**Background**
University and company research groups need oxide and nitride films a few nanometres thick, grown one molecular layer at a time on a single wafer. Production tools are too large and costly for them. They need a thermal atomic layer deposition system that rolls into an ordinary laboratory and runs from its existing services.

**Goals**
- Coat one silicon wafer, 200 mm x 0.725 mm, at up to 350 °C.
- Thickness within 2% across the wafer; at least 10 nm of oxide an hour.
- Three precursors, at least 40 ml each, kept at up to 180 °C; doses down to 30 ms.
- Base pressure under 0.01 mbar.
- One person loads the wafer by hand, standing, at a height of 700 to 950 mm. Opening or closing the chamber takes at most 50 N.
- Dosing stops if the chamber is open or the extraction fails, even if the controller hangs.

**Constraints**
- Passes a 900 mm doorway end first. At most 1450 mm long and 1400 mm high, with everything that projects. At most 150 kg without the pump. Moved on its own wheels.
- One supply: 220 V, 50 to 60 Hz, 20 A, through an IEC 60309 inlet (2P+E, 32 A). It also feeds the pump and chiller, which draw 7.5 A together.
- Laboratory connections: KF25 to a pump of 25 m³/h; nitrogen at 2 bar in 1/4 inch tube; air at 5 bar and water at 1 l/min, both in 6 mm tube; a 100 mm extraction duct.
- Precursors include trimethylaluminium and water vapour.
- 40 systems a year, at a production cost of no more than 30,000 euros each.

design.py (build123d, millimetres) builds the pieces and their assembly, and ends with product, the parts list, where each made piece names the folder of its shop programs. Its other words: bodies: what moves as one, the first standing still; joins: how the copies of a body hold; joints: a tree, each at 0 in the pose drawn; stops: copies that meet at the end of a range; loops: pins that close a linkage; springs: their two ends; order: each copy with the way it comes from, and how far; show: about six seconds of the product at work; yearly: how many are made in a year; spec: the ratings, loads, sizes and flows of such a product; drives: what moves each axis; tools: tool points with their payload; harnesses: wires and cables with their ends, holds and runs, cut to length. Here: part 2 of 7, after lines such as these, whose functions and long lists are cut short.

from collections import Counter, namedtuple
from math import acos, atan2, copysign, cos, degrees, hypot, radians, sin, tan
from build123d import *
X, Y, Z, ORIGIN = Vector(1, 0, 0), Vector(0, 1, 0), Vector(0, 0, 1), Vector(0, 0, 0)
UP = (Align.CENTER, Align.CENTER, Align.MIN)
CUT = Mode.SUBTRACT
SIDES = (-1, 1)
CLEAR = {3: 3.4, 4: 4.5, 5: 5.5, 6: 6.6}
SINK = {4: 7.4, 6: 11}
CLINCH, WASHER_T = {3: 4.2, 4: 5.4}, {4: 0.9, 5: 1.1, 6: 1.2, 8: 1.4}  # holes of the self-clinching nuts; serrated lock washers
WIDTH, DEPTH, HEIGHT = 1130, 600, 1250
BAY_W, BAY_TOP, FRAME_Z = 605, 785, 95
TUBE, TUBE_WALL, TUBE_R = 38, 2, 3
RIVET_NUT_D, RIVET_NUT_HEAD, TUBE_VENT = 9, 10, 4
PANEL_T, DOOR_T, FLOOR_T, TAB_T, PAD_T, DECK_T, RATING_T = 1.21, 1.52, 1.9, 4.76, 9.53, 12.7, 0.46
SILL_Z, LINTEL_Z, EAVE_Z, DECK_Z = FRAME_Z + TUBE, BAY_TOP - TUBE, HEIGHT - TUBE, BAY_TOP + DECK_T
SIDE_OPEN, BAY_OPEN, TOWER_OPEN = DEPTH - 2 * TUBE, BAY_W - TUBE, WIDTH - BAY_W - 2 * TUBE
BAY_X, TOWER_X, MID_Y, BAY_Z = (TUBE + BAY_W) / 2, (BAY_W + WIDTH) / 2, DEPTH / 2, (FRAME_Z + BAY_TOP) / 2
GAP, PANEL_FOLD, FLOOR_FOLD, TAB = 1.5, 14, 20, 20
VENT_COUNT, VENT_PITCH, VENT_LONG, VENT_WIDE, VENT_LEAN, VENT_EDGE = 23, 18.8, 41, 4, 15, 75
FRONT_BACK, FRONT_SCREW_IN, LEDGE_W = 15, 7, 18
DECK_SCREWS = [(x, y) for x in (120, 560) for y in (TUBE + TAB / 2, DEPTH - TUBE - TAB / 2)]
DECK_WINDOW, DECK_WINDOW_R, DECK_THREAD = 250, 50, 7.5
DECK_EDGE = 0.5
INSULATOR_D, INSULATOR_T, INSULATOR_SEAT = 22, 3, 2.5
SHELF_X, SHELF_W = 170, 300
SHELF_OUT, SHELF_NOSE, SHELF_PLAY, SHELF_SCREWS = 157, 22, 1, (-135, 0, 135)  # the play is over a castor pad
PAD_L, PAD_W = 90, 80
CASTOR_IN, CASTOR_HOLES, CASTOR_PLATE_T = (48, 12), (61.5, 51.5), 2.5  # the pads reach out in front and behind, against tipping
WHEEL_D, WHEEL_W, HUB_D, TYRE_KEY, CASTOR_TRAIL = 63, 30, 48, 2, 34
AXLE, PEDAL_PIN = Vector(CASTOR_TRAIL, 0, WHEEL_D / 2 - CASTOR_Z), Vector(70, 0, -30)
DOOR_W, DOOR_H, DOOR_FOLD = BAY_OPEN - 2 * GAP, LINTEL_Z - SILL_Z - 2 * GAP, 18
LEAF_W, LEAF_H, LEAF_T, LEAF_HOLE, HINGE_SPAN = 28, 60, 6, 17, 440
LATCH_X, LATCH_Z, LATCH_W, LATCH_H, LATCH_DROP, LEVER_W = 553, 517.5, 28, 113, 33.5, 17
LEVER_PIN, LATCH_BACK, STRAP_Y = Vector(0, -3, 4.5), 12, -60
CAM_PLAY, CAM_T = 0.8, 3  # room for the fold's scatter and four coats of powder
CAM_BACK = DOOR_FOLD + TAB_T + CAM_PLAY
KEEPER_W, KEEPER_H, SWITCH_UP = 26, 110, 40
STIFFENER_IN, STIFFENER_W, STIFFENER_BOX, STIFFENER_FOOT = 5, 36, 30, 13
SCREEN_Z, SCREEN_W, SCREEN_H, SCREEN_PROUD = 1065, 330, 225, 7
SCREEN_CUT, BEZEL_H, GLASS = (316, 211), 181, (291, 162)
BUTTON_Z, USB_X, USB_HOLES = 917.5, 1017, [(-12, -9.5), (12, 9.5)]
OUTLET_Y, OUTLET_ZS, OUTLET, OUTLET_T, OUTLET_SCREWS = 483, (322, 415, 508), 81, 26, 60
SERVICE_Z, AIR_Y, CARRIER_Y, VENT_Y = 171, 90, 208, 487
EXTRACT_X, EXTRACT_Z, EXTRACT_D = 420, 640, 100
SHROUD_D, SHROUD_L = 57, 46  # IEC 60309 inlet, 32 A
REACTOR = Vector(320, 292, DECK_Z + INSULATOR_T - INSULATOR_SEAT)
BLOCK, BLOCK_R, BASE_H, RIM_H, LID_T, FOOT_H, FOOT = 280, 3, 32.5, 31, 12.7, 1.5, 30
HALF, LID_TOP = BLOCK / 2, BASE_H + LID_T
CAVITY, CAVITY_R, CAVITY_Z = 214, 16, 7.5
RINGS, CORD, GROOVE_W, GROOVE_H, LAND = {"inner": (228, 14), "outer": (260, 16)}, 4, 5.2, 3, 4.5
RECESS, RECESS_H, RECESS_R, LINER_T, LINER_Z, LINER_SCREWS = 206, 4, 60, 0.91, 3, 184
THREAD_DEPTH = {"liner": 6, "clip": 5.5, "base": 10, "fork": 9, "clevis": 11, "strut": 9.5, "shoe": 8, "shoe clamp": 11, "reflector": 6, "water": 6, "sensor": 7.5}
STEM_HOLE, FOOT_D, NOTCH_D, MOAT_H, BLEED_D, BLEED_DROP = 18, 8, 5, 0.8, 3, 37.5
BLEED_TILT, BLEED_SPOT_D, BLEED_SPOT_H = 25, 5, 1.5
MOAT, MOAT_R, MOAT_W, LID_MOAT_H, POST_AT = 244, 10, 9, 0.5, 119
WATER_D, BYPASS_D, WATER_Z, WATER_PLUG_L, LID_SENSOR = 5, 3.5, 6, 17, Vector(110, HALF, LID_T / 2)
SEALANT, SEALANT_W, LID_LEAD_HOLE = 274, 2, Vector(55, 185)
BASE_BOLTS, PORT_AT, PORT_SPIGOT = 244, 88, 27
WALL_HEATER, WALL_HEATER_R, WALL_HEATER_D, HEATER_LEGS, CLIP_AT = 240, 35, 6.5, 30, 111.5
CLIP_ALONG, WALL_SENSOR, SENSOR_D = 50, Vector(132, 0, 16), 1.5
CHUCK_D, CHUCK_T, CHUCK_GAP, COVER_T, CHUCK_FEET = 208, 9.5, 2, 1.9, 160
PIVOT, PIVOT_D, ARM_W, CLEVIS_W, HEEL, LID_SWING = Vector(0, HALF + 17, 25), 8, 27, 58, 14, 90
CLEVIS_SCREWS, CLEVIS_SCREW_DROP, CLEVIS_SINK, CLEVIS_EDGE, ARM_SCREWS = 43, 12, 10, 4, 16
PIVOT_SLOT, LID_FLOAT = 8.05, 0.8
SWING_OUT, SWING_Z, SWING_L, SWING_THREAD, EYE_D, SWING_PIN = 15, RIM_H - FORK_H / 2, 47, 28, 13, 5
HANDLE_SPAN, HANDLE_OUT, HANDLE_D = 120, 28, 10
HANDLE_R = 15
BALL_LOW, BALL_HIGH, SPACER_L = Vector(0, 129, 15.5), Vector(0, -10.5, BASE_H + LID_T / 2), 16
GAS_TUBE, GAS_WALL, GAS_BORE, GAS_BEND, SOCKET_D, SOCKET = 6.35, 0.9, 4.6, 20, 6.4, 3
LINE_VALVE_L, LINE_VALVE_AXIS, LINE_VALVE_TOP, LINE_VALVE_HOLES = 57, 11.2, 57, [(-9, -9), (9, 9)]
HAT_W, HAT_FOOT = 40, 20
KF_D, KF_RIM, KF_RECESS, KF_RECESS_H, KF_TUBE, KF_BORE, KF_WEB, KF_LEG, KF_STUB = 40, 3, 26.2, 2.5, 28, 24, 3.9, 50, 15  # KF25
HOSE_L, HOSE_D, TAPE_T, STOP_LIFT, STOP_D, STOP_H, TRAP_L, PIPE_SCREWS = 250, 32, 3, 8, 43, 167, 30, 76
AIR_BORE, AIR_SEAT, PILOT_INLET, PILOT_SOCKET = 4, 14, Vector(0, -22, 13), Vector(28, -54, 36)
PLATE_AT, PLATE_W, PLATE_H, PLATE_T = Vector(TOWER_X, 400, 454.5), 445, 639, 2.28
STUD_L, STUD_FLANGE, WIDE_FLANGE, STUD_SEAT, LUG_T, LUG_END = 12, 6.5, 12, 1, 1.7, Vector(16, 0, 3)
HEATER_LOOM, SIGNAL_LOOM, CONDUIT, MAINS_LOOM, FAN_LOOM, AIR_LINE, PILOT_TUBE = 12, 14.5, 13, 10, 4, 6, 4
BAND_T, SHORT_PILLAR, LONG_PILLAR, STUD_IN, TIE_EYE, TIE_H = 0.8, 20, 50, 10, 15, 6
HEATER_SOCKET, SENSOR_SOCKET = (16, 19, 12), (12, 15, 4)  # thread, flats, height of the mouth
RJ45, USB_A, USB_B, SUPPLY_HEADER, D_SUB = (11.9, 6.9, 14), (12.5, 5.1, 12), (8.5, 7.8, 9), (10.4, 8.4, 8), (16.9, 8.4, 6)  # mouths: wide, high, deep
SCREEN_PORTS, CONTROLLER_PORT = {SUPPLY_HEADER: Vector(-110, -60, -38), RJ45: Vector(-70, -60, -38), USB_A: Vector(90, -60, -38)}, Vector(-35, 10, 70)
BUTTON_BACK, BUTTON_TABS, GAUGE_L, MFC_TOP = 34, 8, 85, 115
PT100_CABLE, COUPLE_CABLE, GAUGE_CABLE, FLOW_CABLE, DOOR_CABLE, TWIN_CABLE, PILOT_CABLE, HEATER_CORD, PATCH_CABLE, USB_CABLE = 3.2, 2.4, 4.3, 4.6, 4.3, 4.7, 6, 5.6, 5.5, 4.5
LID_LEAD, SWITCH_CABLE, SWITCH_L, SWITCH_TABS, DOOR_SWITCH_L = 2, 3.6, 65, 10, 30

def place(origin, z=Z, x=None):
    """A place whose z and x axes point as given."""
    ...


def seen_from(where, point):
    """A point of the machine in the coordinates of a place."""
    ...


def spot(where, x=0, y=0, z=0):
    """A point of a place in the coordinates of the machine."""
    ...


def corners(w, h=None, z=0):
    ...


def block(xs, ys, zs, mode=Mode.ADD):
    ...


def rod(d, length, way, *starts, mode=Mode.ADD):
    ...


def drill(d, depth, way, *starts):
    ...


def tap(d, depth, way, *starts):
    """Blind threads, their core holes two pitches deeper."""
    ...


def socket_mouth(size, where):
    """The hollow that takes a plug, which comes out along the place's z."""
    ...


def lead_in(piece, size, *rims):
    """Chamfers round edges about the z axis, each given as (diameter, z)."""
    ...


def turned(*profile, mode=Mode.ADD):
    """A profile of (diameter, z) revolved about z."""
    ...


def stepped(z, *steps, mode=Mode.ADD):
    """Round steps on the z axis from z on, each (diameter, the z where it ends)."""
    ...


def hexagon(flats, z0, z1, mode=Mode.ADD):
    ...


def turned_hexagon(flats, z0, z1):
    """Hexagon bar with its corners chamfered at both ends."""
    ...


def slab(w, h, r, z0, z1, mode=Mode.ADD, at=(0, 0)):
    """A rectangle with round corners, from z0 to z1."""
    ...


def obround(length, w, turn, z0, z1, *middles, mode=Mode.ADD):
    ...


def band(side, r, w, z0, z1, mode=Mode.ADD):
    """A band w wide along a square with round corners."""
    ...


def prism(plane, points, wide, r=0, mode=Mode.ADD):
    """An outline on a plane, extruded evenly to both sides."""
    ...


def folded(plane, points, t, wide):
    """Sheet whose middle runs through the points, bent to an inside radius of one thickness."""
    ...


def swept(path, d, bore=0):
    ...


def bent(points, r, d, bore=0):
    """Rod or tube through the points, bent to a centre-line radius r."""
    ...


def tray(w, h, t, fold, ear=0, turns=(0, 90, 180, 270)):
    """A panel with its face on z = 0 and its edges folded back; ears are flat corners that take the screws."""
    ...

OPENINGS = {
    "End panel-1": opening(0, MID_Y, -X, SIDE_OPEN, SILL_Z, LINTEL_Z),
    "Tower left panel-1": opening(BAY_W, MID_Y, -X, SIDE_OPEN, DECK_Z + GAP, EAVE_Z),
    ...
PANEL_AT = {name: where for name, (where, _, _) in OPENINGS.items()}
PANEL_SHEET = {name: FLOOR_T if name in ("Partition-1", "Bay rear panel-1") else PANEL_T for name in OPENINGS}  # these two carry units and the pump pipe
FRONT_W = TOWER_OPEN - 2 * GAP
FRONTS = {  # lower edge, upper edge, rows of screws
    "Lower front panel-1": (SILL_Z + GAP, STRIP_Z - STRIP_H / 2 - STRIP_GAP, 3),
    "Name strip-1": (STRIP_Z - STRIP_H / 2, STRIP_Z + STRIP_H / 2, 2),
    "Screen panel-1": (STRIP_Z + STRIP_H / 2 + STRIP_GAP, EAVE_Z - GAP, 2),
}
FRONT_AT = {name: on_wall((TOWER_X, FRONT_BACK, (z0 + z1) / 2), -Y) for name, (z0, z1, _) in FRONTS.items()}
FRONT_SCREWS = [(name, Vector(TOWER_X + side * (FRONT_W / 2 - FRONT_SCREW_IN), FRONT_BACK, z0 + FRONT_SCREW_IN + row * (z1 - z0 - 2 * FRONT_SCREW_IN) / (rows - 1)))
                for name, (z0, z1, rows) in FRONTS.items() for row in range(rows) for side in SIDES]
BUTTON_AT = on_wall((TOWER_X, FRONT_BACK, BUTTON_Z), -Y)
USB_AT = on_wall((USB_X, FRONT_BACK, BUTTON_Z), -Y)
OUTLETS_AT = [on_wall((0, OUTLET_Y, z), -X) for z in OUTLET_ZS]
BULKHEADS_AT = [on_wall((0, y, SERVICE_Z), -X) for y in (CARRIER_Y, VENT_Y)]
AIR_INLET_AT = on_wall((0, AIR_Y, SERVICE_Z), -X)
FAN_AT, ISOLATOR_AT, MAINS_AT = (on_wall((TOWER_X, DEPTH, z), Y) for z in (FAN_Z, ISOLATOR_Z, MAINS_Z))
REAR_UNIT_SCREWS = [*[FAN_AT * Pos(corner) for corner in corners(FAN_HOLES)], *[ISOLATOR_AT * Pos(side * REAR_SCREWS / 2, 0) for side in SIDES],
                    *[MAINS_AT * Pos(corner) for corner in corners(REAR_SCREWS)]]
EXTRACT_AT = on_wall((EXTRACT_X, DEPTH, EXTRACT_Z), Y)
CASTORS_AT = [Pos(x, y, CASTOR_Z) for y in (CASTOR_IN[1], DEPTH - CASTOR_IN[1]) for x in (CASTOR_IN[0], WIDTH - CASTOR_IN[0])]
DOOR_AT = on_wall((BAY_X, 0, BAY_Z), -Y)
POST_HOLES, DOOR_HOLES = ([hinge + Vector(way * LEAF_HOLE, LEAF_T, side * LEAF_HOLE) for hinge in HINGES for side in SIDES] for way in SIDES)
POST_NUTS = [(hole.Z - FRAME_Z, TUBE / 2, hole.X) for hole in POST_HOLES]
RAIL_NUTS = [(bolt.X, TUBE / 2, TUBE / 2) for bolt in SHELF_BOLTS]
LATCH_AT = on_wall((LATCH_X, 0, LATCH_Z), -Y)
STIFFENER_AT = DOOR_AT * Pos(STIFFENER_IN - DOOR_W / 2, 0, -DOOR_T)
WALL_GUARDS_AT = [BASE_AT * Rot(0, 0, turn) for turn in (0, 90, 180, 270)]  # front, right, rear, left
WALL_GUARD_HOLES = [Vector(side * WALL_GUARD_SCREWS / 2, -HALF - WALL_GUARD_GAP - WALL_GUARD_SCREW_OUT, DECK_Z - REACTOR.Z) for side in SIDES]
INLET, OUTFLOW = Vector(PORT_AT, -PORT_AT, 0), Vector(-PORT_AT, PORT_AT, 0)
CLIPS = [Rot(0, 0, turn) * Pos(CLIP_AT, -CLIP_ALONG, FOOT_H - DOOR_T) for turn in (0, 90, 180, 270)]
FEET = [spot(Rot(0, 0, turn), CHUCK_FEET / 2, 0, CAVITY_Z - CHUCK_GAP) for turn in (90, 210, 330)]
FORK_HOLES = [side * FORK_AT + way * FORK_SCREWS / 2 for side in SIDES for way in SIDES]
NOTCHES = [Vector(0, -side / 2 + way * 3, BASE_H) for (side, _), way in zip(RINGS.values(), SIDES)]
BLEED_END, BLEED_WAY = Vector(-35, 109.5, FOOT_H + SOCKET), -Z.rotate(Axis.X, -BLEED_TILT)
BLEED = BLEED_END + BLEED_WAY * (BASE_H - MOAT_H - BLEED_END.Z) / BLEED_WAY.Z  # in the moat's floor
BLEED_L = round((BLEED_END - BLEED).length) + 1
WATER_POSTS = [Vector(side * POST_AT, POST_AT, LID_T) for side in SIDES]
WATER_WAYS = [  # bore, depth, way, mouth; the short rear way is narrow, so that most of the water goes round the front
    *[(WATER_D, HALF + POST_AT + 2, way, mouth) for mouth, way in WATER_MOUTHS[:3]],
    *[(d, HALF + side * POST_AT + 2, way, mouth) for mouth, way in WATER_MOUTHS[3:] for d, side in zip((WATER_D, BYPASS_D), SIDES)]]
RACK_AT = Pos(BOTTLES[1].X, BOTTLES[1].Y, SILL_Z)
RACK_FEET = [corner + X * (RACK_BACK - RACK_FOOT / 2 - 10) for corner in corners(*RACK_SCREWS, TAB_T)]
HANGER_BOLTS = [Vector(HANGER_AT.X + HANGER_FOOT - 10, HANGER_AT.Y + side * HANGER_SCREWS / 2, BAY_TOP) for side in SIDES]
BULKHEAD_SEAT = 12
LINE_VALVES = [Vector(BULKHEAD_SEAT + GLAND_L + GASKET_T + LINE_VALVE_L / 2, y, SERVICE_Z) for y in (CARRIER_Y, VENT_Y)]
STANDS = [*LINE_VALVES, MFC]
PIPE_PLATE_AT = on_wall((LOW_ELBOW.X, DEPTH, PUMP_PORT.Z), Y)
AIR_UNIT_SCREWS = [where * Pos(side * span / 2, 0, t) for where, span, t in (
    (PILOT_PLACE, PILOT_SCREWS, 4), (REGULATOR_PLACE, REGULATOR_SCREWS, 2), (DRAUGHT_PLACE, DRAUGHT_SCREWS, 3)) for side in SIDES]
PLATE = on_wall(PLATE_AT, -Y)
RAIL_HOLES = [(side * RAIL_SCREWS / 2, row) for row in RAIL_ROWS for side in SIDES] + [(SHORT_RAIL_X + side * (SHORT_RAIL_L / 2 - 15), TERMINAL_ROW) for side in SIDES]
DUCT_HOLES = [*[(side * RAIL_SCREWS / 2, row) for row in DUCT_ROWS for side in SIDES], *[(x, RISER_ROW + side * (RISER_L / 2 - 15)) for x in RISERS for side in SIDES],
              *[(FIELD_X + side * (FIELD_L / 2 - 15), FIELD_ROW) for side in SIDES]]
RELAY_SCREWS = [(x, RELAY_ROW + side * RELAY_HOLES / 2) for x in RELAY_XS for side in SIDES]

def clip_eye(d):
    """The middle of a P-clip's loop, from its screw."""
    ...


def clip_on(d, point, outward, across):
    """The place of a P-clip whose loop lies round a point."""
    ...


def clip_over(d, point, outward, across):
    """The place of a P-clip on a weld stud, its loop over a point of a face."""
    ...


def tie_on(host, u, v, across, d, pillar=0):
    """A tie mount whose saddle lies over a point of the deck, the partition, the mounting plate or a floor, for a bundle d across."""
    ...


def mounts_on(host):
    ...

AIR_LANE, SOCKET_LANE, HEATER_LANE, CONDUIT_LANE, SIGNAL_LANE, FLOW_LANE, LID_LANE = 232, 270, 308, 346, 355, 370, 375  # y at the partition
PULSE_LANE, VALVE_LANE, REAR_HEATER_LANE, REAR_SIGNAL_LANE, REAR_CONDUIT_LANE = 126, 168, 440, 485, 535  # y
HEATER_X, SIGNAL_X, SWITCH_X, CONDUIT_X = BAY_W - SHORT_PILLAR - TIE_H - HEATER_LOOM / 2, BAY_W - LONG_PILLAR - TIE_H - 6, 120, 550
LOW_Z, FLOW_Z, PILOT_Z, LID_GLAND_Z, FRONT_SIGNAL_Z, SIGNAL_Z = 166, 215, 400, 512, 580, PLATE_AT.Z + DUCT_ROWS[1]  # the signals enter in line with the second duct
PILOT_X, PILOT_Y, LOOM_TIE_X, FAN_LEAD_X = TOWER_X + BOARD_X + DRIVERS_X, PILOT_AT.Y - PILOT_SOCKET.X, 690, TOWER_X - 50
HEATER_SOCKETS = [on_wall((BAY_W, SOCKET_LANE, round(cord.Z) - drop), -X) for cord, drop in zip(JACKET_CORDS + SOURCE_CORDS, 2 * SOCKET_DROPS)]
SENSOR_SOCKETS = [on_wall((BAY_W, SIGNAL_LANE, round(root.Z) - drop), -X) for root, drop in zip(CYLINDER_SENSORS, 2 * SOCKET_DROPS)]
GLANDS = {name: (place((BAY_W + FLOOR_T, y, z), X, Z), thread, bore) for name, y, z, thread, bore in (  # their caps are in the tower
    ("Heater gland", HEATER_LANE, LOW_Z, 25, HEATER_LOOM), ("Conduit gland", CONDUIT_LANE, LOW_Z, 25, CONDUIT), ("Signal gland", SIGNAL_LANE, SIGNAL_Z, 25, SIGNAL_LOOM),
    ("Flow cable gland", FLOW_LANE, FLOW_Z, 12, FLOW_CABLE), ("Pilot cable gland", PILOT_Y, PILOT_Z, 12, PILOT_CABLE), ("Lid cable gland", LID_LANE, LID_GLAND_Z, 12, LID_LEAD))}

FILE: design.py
TIES = {
    "exhaust tie": tie_on("Deck-1", 265, REAR_HEATER_LANE, -Y, 7.5, SHORT_PILLAR),
    "wall tie": tie_on("Deck-1", 380, REAR_HEATER_LANE, -Y, 8, SHORT_PILLAR),
    "rear heater tie": tie_on("Deck-1", HEATER_X, 385, -X, 8, SHORT_PILLAR),
    "chuck tie": tie_on("Deck-1", 475, HEATER_LANE, -Y, 7, SHORT_PILLAR),
    "front heater tie": tie_on("Deck-1", HEATER_X, 275, -X, 7, SHORT_PILLAR),
    "switch tie": tie_on("Deck-1", SWITCH_X, 290, X, SWITCH_CABLE, SHORT_PILLAR),
    "gauge tie": tie_on("Deck-1", 170, REAR_SIGNAL_LANE, -Y, 7.5, LONG_PILLAR),
    "cross tie": tie_on("Deck-1", 310, REAR_SIGNAL_LANE, -Y, 8.5, LONG_PILLAR),
    "rear signal tie": tie_on("Deck-1", 450, REAR_SIGNAL_LANE, -Y, 9, LONG_PILLAR),
    "reactor tie": tie_on("Deck-1", 495, SIGNAL_LANE, -Y, 8, LONG_PILLAR),
    **{f"pulse tie {k}": tie_on("Deck-1", x, PULSE_LANE, Y, d, LONG_PILLAR) for k, (x, d) in enumerate(((470, 7), (560, 8.5)), 1)},
    "valve tie": tie_on("Partition-1", VALVE_LANE, 690, -Y, 6, LONG_PILLAR),
    **{f"heater tie {k}": tie_on("Partition-1", HEATER_LANE, z, -Y, HEATER_LOOM, SHORT_PILLAR) for k, z in enumerate((700, 570, 440, 260), 1)},
    "signal tie": tie_on("Partition-1", SIGNAL_LANE, 660, -Y, 12, LONG_PILLAR),
    "door tie": tie_on("Partition-1", 205, FRONT_SIGNAL_Z, -Z, 6.5, LONG_PILLAR),
    "draught tie": tie_on("Partition-1", 500, EXTRACT_Z, Z, PILOT_TUBE),
    **{f"air tie {k}": tie_on("Partition-1", AIR_LANE, z, -Y, 8.5) for k, z in enumerate((260, 430, 560), 4)},
    **{f"air tie {k}": tie_on("Bay floor-1", x, SOCKET_LANE, -Y, d) for k, (x, d) in enumerate(((160, 7), (310, 8.5), (500, 8.5)), 1)},
    **{f"flow tie {k}": tie_on("Bay floor-1", x, FLOW_LANE, -Y, FLOW_CABLE) for k, x in enumerate((320, 470), 1)},
    **{f"pilot tie {k}": tie_on("Tower floor-1", x, y, -X, PILOT_CABLE) for k, (x, y) in enumerate(((BAY_W + 55, 170), (PILOT_X, 320)), 1)},
    "socket tie": tie_on("Tower floor-1", LOOM_TIE_X, SOCKET_LANE, Y, 12, SHORT_PILLAR),
    **{f"network tie {k}": tie_on("Mounting plate-1", x, 775, Z, PATCH_CABLE, LONG_PILLAR) for k, x in enumerate((720, 870), 1)},
}
AIR_RUN = Vector(BAY_X, AIR_Y, SILL_Z + SHORT_PILLAR + clip_eye(AIR_LINE).Z)
AIR_CLIP = clip_on(AIR_LINE, AIR_RUN, Z, -Y)
FLOOR_CLIPS = [clip_on(CONDUIT, (x, y, SILL_Z + clip_eye(CONDUIT).Z), Z, across) for x, y, across in ((170, REAR_CONDUIT_LANE, Y), (400, REAR_CONDUIT_LANE, Y), (CONDUIT_X, 460, X))]
SCREWED = [*[(tie.host, tie.where, tie.pillar) for tie in TIES.values()], ("Bay floor-1", AIR_CLIP, SHORT_PILLAR), *[("Bay floor-1", clip, 0) for clip in FLOOR_CLIPS]]
PILLARS = {length: [(host, where * Pos(0, 0, -length)) for host, where, pillar in SCREWED if pillar == length] for length in (SHORT_PILLAR, LONG_PILLAR)}
LEFT_RUN, RIGHT_RUN = (TOWER_X + side * (TOWER_OPEN / 2 + STUD_IN - clip_eye(MAINS_LOOM).X) for side in SIDES)
MAINS_CLIPS = [clip_over(MAINS_LOOM, (TOWER_X, DEPTH - PANEL_T, z), -Y, X) for z in (440, 700)]
FEED_CLIP = clip_over(MAINS_LOOM, (RIGHT_RUN, 455, BAY_TOP), Z, -X)
CONSOLE_CLIPS = [clip_over(MAINS_LOOM, (LEFT_RUN, y, BAY_TOP), Z, X) for y in (140, 230)]
FAN_CLIPS = [clip_over(FAN_LOOM, (FAN_LEAD_X, DEPTH - PANEL_T, 900), -Y, X), clip_over(FAN_LOOM, (LEFT_RUN - 3, 500, BAY_TOP), Z, X)]
POST_CLIP = clip_over(CONDUIT, (TUBE - STUD_IN + clip_eye(CONDUIT).X, DEPTH - TUBE, 235), -Y, X)
TOWER_CLIPS = [*MAINS_CLIPS, FEED_CLIP, *CONSOLE_CLIPS]
STUD_CLIPS = [*MAINS_CLIPS, *FAN_CLIPS, *CONSOLE_CLIPS, FEED_CLIP, POST_CLIP]
STAND_FEET = [Vector(stand.X, stand.Y + side * (HAT_W + HAT_FOOT) / 2, SILL_Z + DOOR_T) for stand in STANDS for side in SIDES]
CLINCHED = {  # the M4 self-clinching nuts behind each sheet
    "Bay floor-1": [place((point.X, point.Y, SILL_Z - FLOOR_T), -Z)
                    for point in (*STAND_FEET, *map(spot, [AIR_CLIP, *FLOOR_CLIPS, *mounts_on("Bay floor-1")]), *[spot(RACK_AT, *foot) for foot in RACK_FEET])],
    "Tower floor-1": [place((point.X, point.Y, SILL_Z - FLOOR_T), -Z) for point in map(spot, mounts_on("Tower floor-1"))],
    "Partition-1": [place((BAY_W + FLOOR_T, point.Y, point.Z), X) for point in map(spot, mounts_on("Partition-1") + AIR_UNIT_SCREWS)],
    "Mounting plate-1": [PLATE * place((*hole, -PLATE_T), -Z) for hole in RAIL_HOLES + DUCT_HOLES + RELAY_SCREWS]
                        + [place((point.X, PLATE_AT.Y + PLATE_T, point.Z), Y) for point in map(spot, mounts_on("Mounting plate-1"))],
    "Bay rear panel-1": [EXTRACT_AT],
}
DECK_WASHERS = [place((x, y, BAY_TOP - TAB_T), -Z) for x, y in DECK_SCREWS]
CASTOR_WASHERS = [where * place(corner, -Z) for where in CASTORS_AT for corner in corners(*CASTOR_HOLES, -CASTOR_PLATE_T)]
VALVE_WASHERS = [place(middle + Vector(*hole, -LINE_VALVE_AXIS - DOOR_T), -Z) for middle in LINE_VALVES for hole in LINE_VALVE_HOLES]
CLINCH_NUTS = [(sheet, where) for sheet, places in CLINCHED.items() for where in places]


# ================================================================ Frame
def frame_tube(length, mitres=2):
    """Square tube along x with its outer face on z = 0, mitred at its start or at both ends."""
    with BuildSketch(Plane.YZ) as section:
        with Locations((0, TUBE / 2)):
            RectangleRounded(TUBE, TUBE, TUBE_R)
            RectangleRounded(TUBE - 2 * TUBE_WALL, TUBE - 2 * TUBE_WALL, TUBE_R - TUBE_WALL, mode=CUT)
    extrude(section.sketch, length)
    for end, way in ((0, 1), (length, -1))[:mitres]:
        prism(Plane.XZ, [(end, 0), (end + way * TUBE, TUBE), (end, TUBE)], 2 * TUBE, mode=CUT)


def rivet_nut_holes(points):
    with Locations(*[place(point, Y) for point in points]):
        CounterSinkHole(RIVET_NUT_D / 2, RIVET_NUT_HEAD / 2, TUBE_WALL, 90)


def make_front_rail():
    with BuildPart() as rail:
        frame_tube(WIDTH)
    return rail.part


def make_rear_rail():
    with BuildPart() as rail:
        frame_tube(WIDTH)
        rivet_nut_holes(RAIL_NUTS)
    return rail.part


def make_hinge_post():
    with BuildPart() as post:
        frame_tube(BAY_TOP - FRAME_Z)
        rivet_nut_holes(POST_NUTS)
    return post.part


def make_short_post():
    with BuildPart() as post:
        frame_tube(BAY_TOP - FRAME_Z)
    return post.part


def make_middle_post():
    with BuildPart() as post:
        frame_tube(HEIGHT - SILL_Z, mitres=1)
    return post.part


def make_tall_post():
    with BuildPart() as post:
        frame_tube(HEIGHT - FRAME_Z)
    return post.part


def make_deck_rail():
    with BuildPart() as rail:
        frame_tube(BAY_W, mitres=1)
    return rail.part


def make_top_rail():
    with BuildPart() as rail:
        frame_tube(WIDTH - BAY_W)
    return rail.part


def make_cross_rail():
    with BuildPart() as rail:
        frame_tube(SIDE_OPEN, mitres=0)
        drill(TUBE_VENT, TUBE_WALL, Z, X * SIDE_OPEN / 2)  # vents the tube as it is welded shut
    return rail.part


def clinch_holes(sheet, where):
    drill(CLINCH[4], PLATE_T, Z, *[seen_from(where, nut.position) for nut in CLINCHED[sheet]])


def make_bay_floor():
    with BuildPart() as floor:
        tray(BAY_OPEN, SIDE_OPEN, FLOOR_T, FLOOR_FOLD)
        clinch_holes("Bay floor-1", Pos(BAY_X, MID_Y, SILL_Z))
    return floor.part


def make_tower_floor():
    with BuildPart() as floor:
        tray(TOWER_OPEN, SIDE_OPEN, FLOOR_T, FLOOR_FOLD)
        clinch_holes("Tower floor-1", Pos(TOWER_X, MID_Y, SILL_Z))
    return floor.part


def corner_tab(hole):
    with BuildPart() as tab:
        Box(TAB, TAB, TAB_T, align=UP)
        Hole(hole / 2)
    return tab.part


def make_panel_tab():
    return corner_tab(4)


def make_roof_tab():
    return corner_tab(STUD_FLANGE + 0.5)


def make_deck_tab():
    with BuildPart() as tab:
        Box(2 * TAB, TAB, TAB_T, align=UP)
        Hole(CLEAR[6] / 2)
    return tab.part


def make_front_ledge():
    with BuildPart() as ledge:
        block((0, LEDGE_W), (0, EAVE_Z - SILL_Z), (-TAB_T / 2, TAB_T / 2))
        with Locations(*[(GAP + FRONT_SCREW_IN, screw.Z - SILL_Z) for _, screw in FRONT_SCREWS[::2]]):
            Hole(4 / 2)
    return ledge.part


def make_castor_pad():
    with BuildPart() as pad:
        slab(PAD_L, PAD_W, 4, 0, PAD_T)
        with GridLocations(*CASTOR_HOLES, 2, 2):
            Hole(8 / 2)
    return pad.part


def make_door_keeper():
    with BuildPart() as keeper:
        Box(KEEPER_W, KEEPER_H, TAB_T, align=UP)
        with Locations((0, SWITCH_UP)):
            Hole(12 / 2)  # M12 x 1 for the door switch
    return keeper.part


DECK_MIDDLE = Vector(REACTOR.X, REACTOR.Y)
DECK_HOLES = [DECK_MIDDLE + hole for hole in (*corners(BASE_BOLTS), X * WALL_SENSOR.X, LID_LEAD_HOLE)]
INSULATOR_SEATS = [DECK_MIDDLE + corner for corner in corners(BASE_BOLTS, z=DECK_T)]
HANGER_THREADS = [(bolt.X, bolt.Y) for bolt in (*HANGER_BOLTS, *map(spot, mounts_on("Deck-1")))]

def make_deck():
    with BuildPart() as deck:
        slab(BAY_W - 0.5, DEPTH, 2, 0, DECK_T, at=((BAY_W - 0.5) / 2, MID_Y))
        slab(DECK_WINDOW, DECK_WINDOW, DECK_WINDOW_R, 0, DECK_T, CUT, DECK_MIDDLE)
        chamfer(deck.edges().filter_by(Axis.Z, reverse=True), DECK_EDGE)
        drill(CLEAR[6], DECK_T, Z, *DECK_HOLES)
        drill(INSULATOR_D + 0.4, INSULATOR_SEAT, -Z, *INSULATOR_SEATS)  # ceramic washers keep the reactor's heat from the deck
        tap(6, DECK_THREAD, Z, *DECK_SCREWS)
        tap(4, DECK_THREAD, Z, *HANGER_THREADS)
        tap(4, DECK_THREAD, -Z, *[spot(where, *hole) - Z * BAY_TOP for where in WALL_GUARDS_AT for hole in WALL_GUARD_HOLES])
    return deck.part


def make_deck_seal():
    """A bead of sealant under the reactor's edge: water spilt on the deck can't reach the window, and the heaters and bottles below it."""
    with BuildPart() as seal:
        band(SEALANT, SEALANT_W, SEALANT_W, DECK_Z - REACTOR.Z, FOOT_H)
        with Locations(*corners(BLOCK - FOOT)):
            Box(FOOT, FOOT, FOOT_H, align=UP, mode=CUT)
    return seal.part


def make_cable_bush():
    with BuildPart() as bush:
        stepped(-DECK_T, (CLEAR[6] + 0.2, 0), (10, 2))
        Hole(LID_LEAD / 2)
    return bush.part


def make_rear_shelf():
    """Its top is z = 0 and the frame's face y = 0."""
    t, cheek_end, edge = FLOOR_T, SHELF_OUT - 2.5 * FLOOR_T, (SHELF_W - FLOOR_T) / 2
    with BuildPart() as shelf:
        folded(Plane.XZ.offset(-(TAB_T + cheek_end) / 2), [(-edge, -TUBE), (-edge, -t / 2), (edge, -t / 2), (edge, -TUBE)], t, cheek_end - TAB_T)
        prism(Plane.YZ, [(0, -TUBE), (SHELF_OUT, -TUBE), (SHELF_OUT, -SHELF_NOSE), (0, SHELF_PLAY - TUBE)], 2 * SHELF_W, mode=CUT)
        folded(Plane.YZ, [(cheek_end, -t / 2), (SHELF_OUT - t / 2, -t / 2), (SHELF_OUT - t / 2, -SHELF_NOSE)], t, SHELF_W - 5 * t)
        slab(SHELF_W - 24, SHELF_OUT - 50, 15, -t, 0, CUT, (0, SHELF_OUT / 2))
    return shelf.part


def make_deck_sill():
    """Closes the slot under the tower's left panel, so that water spilt on the deck stays out of the electrics."""
    with BuildPart() as sill:
        block((-SIDE_OPEN / 2, SIDE_OPEN / 2), (0, DECK_T + GAP), (-TAB_T, 0))
    return sill.part


def make_shelf_back():
    with BuildPart() as back:
        block((-SHELF_W / 2, SHELF_W / 2), (SHELF_PLAY - TUBE / 2, TUBE / 2), (0, TAB_T))
        drill(CLEAR[6], TAB_T, Z, *[X * x for x in SHELF_SCREWS])
    return back.part


# ================================================================ Panels and door
def flush_panel(name):
    _, w, h = OPENINGS[name]
    tray(w - 2 * GAP, h - 2 * GAP, PANEL_SHEET[name], PANEL_FOLD, ear=TAB)
    drill(CLEAR[4], PANEL_SHEET[name], -Z, *corners(w - TAB, h - TAB))


def pierce(where, d, *points):
    """Holes through a panel at points of the machine."""
    drill(d, TAB_T, -Z, *[seen_from(where, point) for point in points])


def vent_rows(*heights):
    obround(VENT_LONG, VENT_WIDE, 90 - VENT_LEAN, -FLOOR_T, 0, *[((k - (VENT_COUNT - 1) / 2) * VENT_PITCH, y) for y in heights for k in range(VENT_COUNT)], mode=CUT)


def grille(d, middle):
    """Upright slots that fill a circle, but for a bar down its middle."""
    pitch = 2 * VENT_WIDE
    last = pitch * int((d - pitch) / 2 / pitch)
    for x in [x for x in range(-last, last + 1, pitch) if x]:
        obround(round((d**2 - 4 * x**2) ** 0.5), VENT_WIDE, 90, -FLOOR_T, 0, (middle.X + x, middle.Y), mode=CUT)


def vented_panel(name):
    with BuildPart() as panel:
        flush_panel(name)
        vent_rows(*[side * (OPENINGS[name][2] / 2 - VENT_EDGE) for side in SIDES])
    return panel.part


def make_tower_left_panel():
    return vented_panel("Tower left panel-1")


def make_upper_right_panel():
    return vented_panel("Upper right panel-1")


def make_lower_right_panel():
    return vented_panel("Lower right panel-1")


def make_end_panel():
    where = PANEL_AT["End panel-1"]
    with BuildPart() as panel:
        flush_panel("End panel-1")
        pierce(where, 13, *[bulkhead.position for bulkhead in BULKHEADS_AT])  # room to line up with the rigid gas lines
        pierce(where, 10.3, AIR_INLET_AT.position)
        pierce(where, 20, *[outlet.position for outlet in OUTLETS_AT])
        pierce(where, CLEAR[4], *[spot(outlet, side * OUTLET_SCREWS / 2) for outlet in OUTLETS_AT for side in SIDES])
    return panel.part


def make_bay_rear_panel():
    where, _, h = OPENINGS["Bay rear panel-1"]
    with BuildPart() as panel:
        flush_panel("Bay rear panel-1")
        vent_rows(VENT_EDGE / 2 - h / 2)
        pierce(where, KF_D + 4, PIPE_PLATE_AT.position)
        pierce(where, CLEAR[4], *[spot(PIPE_PLATE_AT, *corner) for corner in corners(PIPE_SCREWS)])
        grille(EXTRACT_D - 6, seen_from(where, EXTRACT_AT.position))
        pierce(where, CLINCH[4], EXTRACT_AT.position)
    return panel.part


def make_extract_spigot():  # for a 100 mm duct
    with BuildPart() as spigot:
        Cylinder(EXTRACT_D / 2, 45, align=UP)
        Hole(EXTRACT_D / 2 - TUBE_WALL)
    return spigot.part


def make_tower_rear_panel():
    where = PANEL_AT["Tower rear panel-1"]
    with BuildPart() as panel:
        flush_panel("Tower rear panel-1")
        grille(112, seen_from(where, FAN_AT.position))
        pierce(where, CLEAR[4], *map(spot, REAR_UNIT_SCREWS))
        pierce(where, 44.5, ISOLATOR_AT.position)
        pierce(where, SHROUD_D + 1, MAINS_AT.position)
    return panel.part


def make_partition():
    where = PANEL_AT["Partition-1"]
    with BuildPart() as panel:
        flush_panel("Partition-1")
        for gland, thread, _ in GLANDS.values():
            pierce(where, thread + 0.4, spot(gland, z=-FLOOR_T))
        for (thread, _, _), sockets in ((HEATER_SOCKET, HEATER_SOCKETS), (SENSOR_SOCKET, SENSOR_SOCKETS)):
            pierce(where, thread + 0.4, *map(spot, sockets))
        clinch_holes("Partition-1", where)
    return panel.part


def front_panel(name):
    z0, z1, _ = FRONTS[name]
    tray(FRONT_W, z1 - z0, PANEL_T, PANEL_FOLD, ear=TAB, turns=(0, 180))
    pierce(FRONT_AT[name], CLEAR[4], *[screw for owner, screw in FRONT_SCREWS if owner == name])


def make_lower_front_panel():
    with BuildPart() as panel:
        front_panel("Lower front panel-1")
    return panel.part


def make_name_strip():
    with BuildPart() as strip:
        front_panel("Name strip-1")
    return strip.part


def make_screen_panel():
    where = FRONT_AT["Screen panel-1"]
    with BuildPart() as panel:
        front_panel("Screen panel-1")
        slab(*SCREEN_CUT, 1, -PANEL_T, 0, CUT, (0, SCREEN_Z - where.position.Z))
        pierce(where, 19.3, BUTTON_AT.position)
        pierce(where, 24, USB_AT.position)  # D-size panel socket
        pierce(where, CLEAR[3], *[spot(USB_AT, *hole) for hole in USB_HOLES])
    return panel.part


def make_roof():
    with BuildPart() as roof:
        tray(TOWER_OPEN - 2 * GAP, SIDE_OPEN - 2 * GAP, PANEL_T, PANEL_FOLD, ear=TAB)
    return roof.part


def make_rating_plate():
    with BuildPart() as plate:
        slab(75, 54, 2, 0, RATING_T)
    return plate.part


def make_door():
    latch = seen_from(DOOR_AT, spot(LATCH_AT, y=-LATCH_DROP))
    with BuildPart() as door:
        tray(DOOR_W, DOOR_H, DOOR_T, DOOR_FOLD)
        pierce(DOOR_AT, CLEAR[6], *DOOR_HOLES)
        obround(LATCH_H - 4.6, LATCH_W - 4.6, 90, -DOOR_T, 0, (latch.X, latch.Y), mode=CUT)
    return door.part


def make_door_stiffener():
    """A hat that makes a closed box with the door's skin, and carries the hinges' twist to the top and bottom folds."""
    t = FLOOR_T
    near, crown = STIFFENER_W - t / 2, DOOR_T - DOOR_FOLD + t / 2
    far = near + STIFFENER_BOX
    with BuildPart() as hat:
        folded(Plane.XZ, [(0, -t / 2), (near, -t / 2), (near, crown), (far, crown), (far, -t / 2), (far + STIFFENER_FOOT, -t / 2)], t, DOOR_H - 2 * STIFFENER_IN)
        pierce(STIFFENER_AT, CLEAR[6], *[hole + Y * DOOR_T for hole in DOOR_HOLES])
    return hat.part


# ================================================================ Bought cabinet hardware
def hinge_leaf(way, knuckles):
    """About the pin's axis; the leaf lies toward way."""
    prism(Plane.XZ.offset(-LEAF_T / 2), [(way * x, z * LEAF_H / 2) for x, z in ((LEAF_T + 0.3, -1), (LEAF_W, -1), (LEAF_W, 1), (LEAF_T + 0.3, 1))], LEAF_T, r=1.5)
    for z0, z1 in knuckles:
        rod(2 * LEAF_T - 0.4, z1 - z0, Z, (0, 0, z0))
        block((0, way * (LEAF_T + 2)), (1, LEAF_T), (z0, z1))
    with Locations(*[place((way * LEAF_HOLE, 0, side * LEAF_HOLE), -Y) for side in SIDES]):
        CounterSinkHole(CLEAR[6] / 2, 2.24 * 6 / 2, LEAF_T, 90)


def make_post_leaf():
    with BuildPart() as leaf:
        hinge_leaf(-1, [(-LEAF_H / 2, -12.2), (12.2, LEAF_H / 2)])
        Cylinder(5 / 2, LEAF_H)
    return leaf.part


def make_door_leaf():
    with BuildPart() as leaf:
        hinge_leaf(1, [(-12.1, 12.1)])
        Hole(5.1 / 2)
    return leaf.part


def make_latch_housing():
    with BuildPart() as housing:
        obround(LATCH_H, LATCH_W, 90, 0, 3.5, (0, -LATCH_DROP))
        fillet(housing.edges().group_by(Axis.Z)[-1], 2)
        obround(97, LEVER_W + 1.6, 90, 2.5, 4, (0, -39.2), mode=CUT)
        obround(40, LEVER_W, 90, 2.5, 5.5, (0, -67))  # release button
        block((-9, 9), (-58.5, -40), (2.5, 6), CUT)
        prism(Plane.YZ, [(-76, 5.5), (-88, 3.5), (-88, 5.5)], LEVER_W + 1, mode=CUT)
        obround(LATCH_H - 5, LATCH_W - 5, 90, -LATCH_BACK, 0, (0, -LATCH_DROP))
        Hole(10.1 / 2)
        drill(4, 8, Z, (0, STRAP_Y, -LATCH_BACK))
    return housing.part


def make_latch_spindle():
    with BuildPart() as spindle:
        stepped(2.6, (LEVER_W, 6.4))
        fillet(spindle.edges().group_by(Axis.Z)[-1], 1)
        for side in SIDES:
            block((side * 3, side * 9), (-9, -0.9), (2.6, 7), CUT)
        rod(2, LEVER_W - 1, X, LEVER_PIN - X * (LEVER_W - 1) / 2)
        stepped(-CAM_BACK, (13, -LATCH_BACK - 0.1), (10, 2.4), (5.5, 2.6))
        block((-3.5, 3.5), (-3.5, 3.5), (-CAM_BACK - CAM_T + 0.2, -CAM_BACK))
        drill(4, 10, Z, (0, 0, -CAM_BACK - CAM_T))
    return spindle.part


def make_latch_lever():
    with BuildPart() as lever:
        block((-LEVER_W / 2, LEVER_W / 2), (-58, LEVER_PIN.Y), (2.6, 6.4))
        fillet(lever.edges().filter_by(Axis.Y).group_by(Axis.Z)[-1], 1)
        rod(3.7, LEVER_W - 1, X, LEVER_PIN - X * (LEVER_W - 1) / 2)
        block((-3.1, 3.1), (-9.5, 0), (2, 7), CUT)
        drill(2.1, LEVER_W, X, LEVER_PIN - X * LEVER_W / 2)
        block((-9, 9), (-54.3, -53.7), (6, 7), CUT)
    return lever.part


def make_latch_cam():
    with BuildPart() as cam:
        obround(52, 16, 0, 0, CAM_T, (18, 0))
        Box(7.05, 7.05, 3 * CAM_T, mode=CUT)
    return cam.part


def make_latch_strap():
    with BuildPart() as strap:
        folded(Plane.XZ, [(-15, -DOOR_T), (-15, -LATCH_BACK - 1), (15, -LATCH_BACK - 1), (15, -DOOR_T)], 2, 24)
        Hole(CLEAR[4] / 2)
    return strap.part


def make_castor_plate():
    with BuildPart() as plate:
        slab(77, 67, 7, -CASTOR_PLATE_T, 0)
        with GridLocations(*CASTOR_HOLES, 2, 2):
            Hole(8.2 / 2)
        stepped(-CASTOR_PLATE_T, (50, -8), (12, -13.2), (20, -15))  # ball race and king pin
    return plate.part


def make_castor_fork():
    leg = [(-19, -9), (-19, -22), (8, -40), (22, -69), (46, -69), (53, -40), (78, -39), (79, -21), (48, -17.5), (24, -17.5), (19, -9)]
    with BuildPart() as fork:
        turned((0, -8.1), (52, -8.1), (57, -10), (57, -13.1), (0, -13.1))
        turned((52, -13.1), (57, -13.1), (44, -30), (39, -30))
        prism(Plane.XZ, [(-30, -17), (0, -34), (0, -13.1), (30, -13.1), (30, -40), (-30, -40)], 60, mode=CUT)
        for side in SIDES:
            prism(Plane.XZ.offset(side * 18.75), leg, 2.5, r=5)
            with BuildSketch(Plane(AXLE + Y * side * 20, z_dir=Y * side)):
                RegularPolygon(6.5, 6, major_radius=False)
            extrude(amount=5.5)
            rod(8, 1.5, Y * side, PEDAL_PIN + Y * side * 20)
        rod(8, 54, Y, AXLE - Y * 27)
        rod(5, 40, Y, PEDAL_PIN - Y * 20)
        drill(12.1, 14, -Z)
    return fork.part


def make_castor_wheel():
    with BuildPart() as wheel:
        Cylinder(HUB_D / 2, WHEEL_W)
        for side in SIDES:
            drill(HUB_D - 6, 3, Z * -side, Z * side * WHEEL_W / 2)
        Cylinder(HUB_D / 2 + TYRE_KEY, WHEEL_W / 3)  # the tyre is cast round this rib
        Cylinder(17, WHEEL_W + 1)  # thread guards
        Cylinder(11, 34.8)
        Hole(8.1 / 2)
    return wheel.part


def make_castor_tyre():
    with BuildPart() as tyre:
        Cylinder(WHEEL_D / 2, WHEEL_W)
        fillet(tyre.edges().filter_by(GeomType.CIRCLE), 4)
        Hole(HUB_D / 2)
        Cylinder(HUB_D / 2 + TYRE_KEY, WHEEL_W / 3, mode=CUT)
    return tyre.part


def make_castor_pedal():
    with BuildPart() as pedal:
        prism(Plane.XZ, [(50, -17), (58, -13), (73, -12), (85, -18), (98, -15), (99, -19), (83, -33), (77, -41), (68, -39), (62, -26), (50, -22)], 34.6, r=1.5)
        drill(5.1, 40, Y, PEDAL_PIN - Y * 20)
    return pedal.part


def outlet_box(two_pin):
    with BuildPart() as box:
        slab(OUTLET, OUTLET, 3, 0, OUTLET_T)
        fillet(box.edges().group_by(Axis.Z)[-1], 2)
        middle = -14 if two_pin else 0
        pins = [Pos(middle, 9, OUTLET_T)] + [Pos(middle + side * 8, -6, OUTLET_T) * Rot(0, 0, side * 30) for side in SIDES]
        pins += [Pos(16, side * 6.5, OUTLET_T) * Rot(0, 0, 90) for side in SIDES if two_pin]
        with Locations(*pins):
            Box(2.2, 8, 20, mode=CUT)
        with BuildSketch(*[Plane.YZ.offset(side * OUTLET / 2) for side in SIDES]) as knock_outs:  # scored for two sizes of trunking
            for w, h in ((24, 15), (12, 9)):
                Rectangle(w, 2 * h)
                Rectangle(w - 2, 2 * h - 2, mode=CUT)
            Rectangle(24, 5)
        extrude(knock_outs.sketch, 1.5, both=True, mode=CUT)
        drill(4, 11, Z, *[X * side * OUTLET_SCREWS / 2 for side in SIDES])
        drill(25, 5, Z)  # takes the grommet's lip; each pole has two clamps, for looping on
    return box.part


def make_outlet():
    return outlet_box(two_pin=True)


def make_pump_outlet():
    return outlet_box(two_pin=False)


def make_screen_case():
    with BuildPart() as case:
        slab(SCREEN_W, SCREEN_H, 4, 0, SCREEN_PROUD)
        chamfer(case.edges().group_by(Axis.Z)[-1], 1)
        slab(SCREEN_W - 3, BEZEL_H, 0.5, SCREEN_PROUD - 1.5, SCREEN_PROUD, CUT)
        slab(SCREEN_CUT[0] - 1, SCREEN_CUT[1] - 1, 3, -38, 0)
        drill(4, 8, Z, *corners(SCREEN_CUT[0] - 80, SCREEN_CUT[1] - 20, -38))
        for size, port in SCREEN_PORTS.items():
            socket_mouth(size, place(port, -Z, X))
    return case.part


def make_screen_bezel():
    with BuildPart() as bezel:
        slab(SCREEN_W - 3, BEZEL_H, 0.5, SCREEN_PROUD - 1.5, SCREEN_PROUD + 0.3)
        slab(*GLASS, 0.5, 0, 2 * SCREEN_PROUD, CUT)
    return bezel.part


def make_screen_glass():
    with BuildPart() as glass:
        slab(*GLASS, 0.5, SCREEN_PROUD - 1.5, SCREEN_PROUD - 0.4)
    return glass.part


def make_screen_clamp():
    with BuildPart() as clamp:
        folded(Plane.YZ, [(-8, -39), (14, -39), (14, -PANEL_T)], 2, 20)
        Hole(CLEAR[4] / 2)
    return clamp.part


def make_button_body():
    with BuildPart() as body:
        turned((0, -BUTTON_BACK), (17, -BUTTON_BACK), (17, -16), (19, -16), (19, 0), (22, 0), (22, 0.8), (19, 2), (0, 2))
        with Locations(Z * (-BUTTON_BACK - 7)), GridLocations(BUTTON_TABS, 0, 2, 1):
            Box(0.5, 2.8, 7, align=UP)  # tabs
        stepped(-5.5, (14.6, 2), mode=CUT)
    return body.part


def make_button_cap():
    with BuildPart() as cap:
        stepped(-3, (14.5, 2.3))
        chamfer(cap.edges().group_by(Axis.Z)[-1], 0.4)
    return cap.part


def make_usb_socket():
    with BuildPart() as socket:
        slab(31, 26, 3, -PANEL_T - 6, -PANEL_T)
        stepped(-28, (23.6, 0.8))
        drill(20, 0.6, -Z, Z * 0.8)
        block((-2.8, 2.8), (-6.5, 6.5), (-9, 1), CUT)  # USB type A
        block((-1.8, 0), (-5.5, 5.5), (-9, -0.5))
        drill(3, 8, -Z, *USB_HOLES)
        socket_mouth(USB_B, place(Z * -28, -Z, X))
    return socket.part


def make_gas_bulkhead():
    """Compression union for 6.35 tube, 7/16-20."""
    with BuildPart() as union:
        stepped(-22, (11.11, 15))
        hexagon(15.9, 0, 5)
        stepped(-22, (GAS_TUBE, -BULKHEAD_SEAT), (GAS_BORE, 6), (GAS_TUBE, 15), mode=CUT)
    return union.part


def make_tube_nut():
    with BuildPart() as nut:
        hexagon(14.3, -7, 5)
        turned((0, 5), (14, 5), (11, 7), (0, 7))
        stepped(-7, (11.11, 0), (GAS_TUBE + 0.05, 7), mode=CUT)
    return nut.part


def make_air_bulkhead():
    """Push-on union for 6 mm tube, M10 x 1."""
    with BuildPart() as union:
        stepped(-22, (AIR_BORE, -AIR_SEAT), (10, 10), (5, 15))
        hexagon(14, 0, 4)
        Hole(3 / 2)
    return union.part


def make_air_tube_nut():
    with BuildPart() as nut:
        turned_hexagon(12, -6, 6)
        stepped(-6, (10, 0.5), (AIR_LINE, 6), mode=CUT)
    return nut.part


LEAD_TAIL = Vector(0, -sin(radians(35)), cos(radians(35)))
LEAD_KNEE = Vector(0, 0, 66)
LEAD_END = LEAD_KNEE + LEAD_TAIL * 36


def make_carrier_lead():
    with BuildPart() as lead:
        bent([(0, 0, 6), LEAD_KNEE, LEAD_END], 65, GAS_TUBE, 4.35)
    return lead.part


def make_vent_lead():
    with BuildPart() as lead:
        bent([(0, 0, 6), (0, 0, 40), (0, 13, 90)], 110, GAS_TUBE, 4.35)
    return lead.part


def make_lead_union():
    with BuildPart() as union:
        turned((0, -12), (13, -12), (18, -9), (18, 2), (15, 3), (15, 10), (0, 10))
        stepped(-12, (GAS_TUBE, 0), (4.35, 10), mode=CUT)
    return union.part

# ================================================================ Reactor
def make_reactor_base():
    with BuildPart() as base:
        slab(BLOCK, BLOCK, BLOCK_R, 0, RIM_H)
        Box(BLOCK - 2 * FOOT, BLOCK, FOOT_H, align=UP, mode=CUT)  # it stands on four corner feet
        Box(BLOCK, BLOCK - 2 * FOOT, FOOT_H, align=UP, mode=CUT)
        side, r = RINGS["outer"]
        slab(side + 2 * LAND, side + 2 * LAND, r + LAND, RIM_H, BASE_H)  # the land on which the lid stops
        for side, r in RINGS.values():
            band(side, r, GROOVE_W, BASE_H - GROOVE_H, BASE_H, CUT)
        slab(CAVITY, CAVITY, CAVITY_R, CAVITY_Z, BASE_H, CUT)
        # Ports, heater groove and seats
        drill(PORT_SPIGOT, CAVITY_Z, Z, OUTFLOW)
        drill(STEM_HOLE, CAVITY_Z, Z)
        drill(GAS_BORE, CAVITY_Z, Z, INLET)
        drill(SOCKET_D, FOOT_H + SOCKET, Z, INLET)
        drill(FOOT_D, CHUCK_GAP, Z, *FEET)
        band(MOAT, MOAT_R, MOAT_W, BASE_H - MOAT_H, BASE_H, CUT)
        drill(BLEED_SPOT_D, 2 * BLEED_SPOT_H, BLEED_WAY, BLEED - BLEED_WAY * BLEED_SPOT_H)  # spot face, square to the drill
        drill(BLEED_D, BLEED_L, BLEED_WAY, BLEED)  # leads from the moat between the rings past the cavity to the moat tube
        drill(SOCKET_D, SOCKET, -Z, BLEED_END)
        drill(NOTCH_D, GROOVE_H, -Z, *NOTCHES)  # a pick lifts each ring here
        band(WALL_HEATER, WALL_HEATER_R, WALL_HEATER_D + 0.1, 0, FOOT_H + WALL_HEATER_D, CUT)
        drill(SENSOR_D + 0.1, WALL_SENSOR.Z, -Z, WALL_SENSOR)
        tap(4, THREAD_DEPTH["clip"], Z, *[spot(clip, z=DOOR_T) for clip in CLIPS])
        tap(6, THREAD_DEPTH["base"], Z, *corners(BASE_BOLTS))
        # Threads for forks, clevis and gas springs
        tap(4, THREAD_DEPTH["fork"], Y, *[(x, -HALF, SWING_Z) for x in FORK_HOLES])
        tap(6, THREAD_DEPTH["clevis"], -Y, *[(side * CLEVIS_SCREWS / 2, HALF, PIVOT.Z - CLEVIS_SCREW_DROP) for side in SIDES])
        for side in SIDES:
            tap(6, THREAD_DEPTH["strut"], X * -side, BALL_LOW + X * side * HALF)
    return base.part


def make_lid():
    """Its sealing face is z = 0."""
    with BuildPart() as lid:
        slab(BLOCK, BLOCK, BLOCK_R, 0, LID_T)
        slab(RECESS, RECESS, CAVITY_R, 0, LINER_Z, CUT)
        slab(RECESS, RECESS, RECESS_R, 0, RECESS_H, CUT)  # the liner lies on the four corners that are left
        tap(3, THREAD_DEPTH["liner"], Z, *corners(LINER_SCREWS, z=LINER_Z))
        band(MOAT, MOAT_R, MOAT_W, 0, LID_MOAT_H, CUT)
        for water_way in WATER_WAYS:  # drilled in from the edges, so that solid metal parts the water from the vacuum
            drill(*water_way)
        tap(6, THREAD_DEPTH["water"], -Z, *WATER_POSTS)
        tap(4, THREAD_DEPTH["sensor"], -Y, LID_SENSOR)
        tap(4, THREAD_DEPTH["fork"], Y, *[(x, -HALF, LID_T / 2) for x in FORK_HOLES])
        for side in SIDES:
            tap(6, THREAD_DEPTH["strut"], X * -side, (side * HALF, BALL_HIGH.Y, LID_T / 2))
    return lid.part


def make_water_plug():
    with BuildPart() as plug:
        stepped(0, (WATER_D - 0.05, WATER_PLUG_L))
        lead_in(plug, 0.4, (WATER_D - 0.05, WATER_PLUG_L))
    return plug.part


def make_lid_sensor():
    """Trips the limiter at 85 C if the cooling water fails."""
    with BuildPart() as sensor:
        stepped(-6, (4, 0), (3, 8))
        hexagon(7, 0, 4)
    return sensor.part


def make_lid_liner():
    with BuildPart() as liner:
        slab(RECESS - 4, RECESS - 4, CAVITY_R - 2, 0, LINER_T)
        with GridLocations(LINER_SCREWS, LINER_SCREWS, 2, 2):
            Hole(CLEAR[3] / 2)
    return liner.part


def lid_ring(side, r):
    with BuildSketch() as square:
        RectangleRounded(side, side, r)
    with BuildPart() as ring:
        swept(square.sketch.wire(), CORD)
    return ring.part


def make_inner_ring():
    return lid_ring(*RINGS["inner"])


def make_outer_ring():
    return lid_ring(*RINGS["outer"])


def make_water_fitting():
    """Push-on fitting with its nut, for 6 mm tube."""
    with BuildPart() as fitting:
        turned((0, -4.5), (6, -4.5), (6, 0), (8.5, 0), (8.5, 24), (5, 24), (4.5, 27), (0, 27))
        hexagon(10, 8, 14.5)
        hexagon(11, 15, 23.5)
        Hole(3 / 2)
    return fitting.part


HANDLE_PATH = [(-HANDLE_SPAN / 2, 0), (-HANDLE_SPAN / 2, -HANDLE_OUT), (HANDLE_SPAN / 2, -HANDLE_OUT), (HANDLE_SPAN / 2, 0)]


def make_handle():
    with BuildPart() as handle:
        bent(HANDLE_PATH, HANDLE_R, HANDLE_D)
    return handle.part


def make_hinge_arm():
    """About the pivot. Its heel lands on the clevis when the lid is upright."""
    lid, under, top = HALF - PIVOT.Y, BASE_H - PIVOT.Z, LID_TOP - PIVOT.Z - 1.2
    with BuildPart() as arm:
        prism(Plane.YZ, [(lid, under), (-9, under), (-9, -8), (7, -8), (HEEL, 0), (HEEL, top), (lid, top)], ARM_W)
        fillet(arm.edges().filter_by(Axis.X).group_by(Axis.Y)[1], 6)
        drill(PIVOT_D, ARM_W, X, -X * ARM_W / 2)
        drill(4, top, Z, *[X * side * ARM_SCREWS / 2 for side in SIDES])
    return arm.part


def make_hinge_clevis():
    """The pin floats in upright slots: the vented lid lies level on its rings, and the vacuum draws it down to its stop."""
    base = HALF - PIVOT.Y
    with BuildPart() as clevis:
        prism(Plane.YZ, [(base, -21), (HEEL, -21), (HEEL, 8.5), (base, 8.5)], CLEVIS_W)
        chamfer(clevis.edges().filter_by(Axis.X).group_by(Axis.Z)[-1], CLEVIS_EDGE)
        block((-ARM_W / 2 - 0.1, ARM_W / 2 + 0.1), (base, HEEL), (-HEEL, 9), CUT)
        with BuildSketch(Plane.YZ), Locations((0, LID_FLOAT / 2)):
            SlotCenterToCenter(LID_FLOAT, PIVOT_SLOT, 90)
        extrude(amount=CLEVIS_W / 2, both=True, mode=CUT)
        screws = [(side * CLEVIS_SCREWS / 2, HEEL, -CLEVIS_SCREW_DROP) for side in SIDES]
        drill(CLEAR[6], HEEL - base, -Y, *screws)
        drill(SINK[6], CLEVIS_SINK, -Y, *screws)
    return clevis.part


def make_hinge_pin():
    with BuildPart() as pin:
        Cylinder((PIVOT_D - 0.04) / 2, CLEVIS_W)
        chamfer(pin.edges().filter_by(GeomType.CIRCLE), 0.5)
    return pin.part
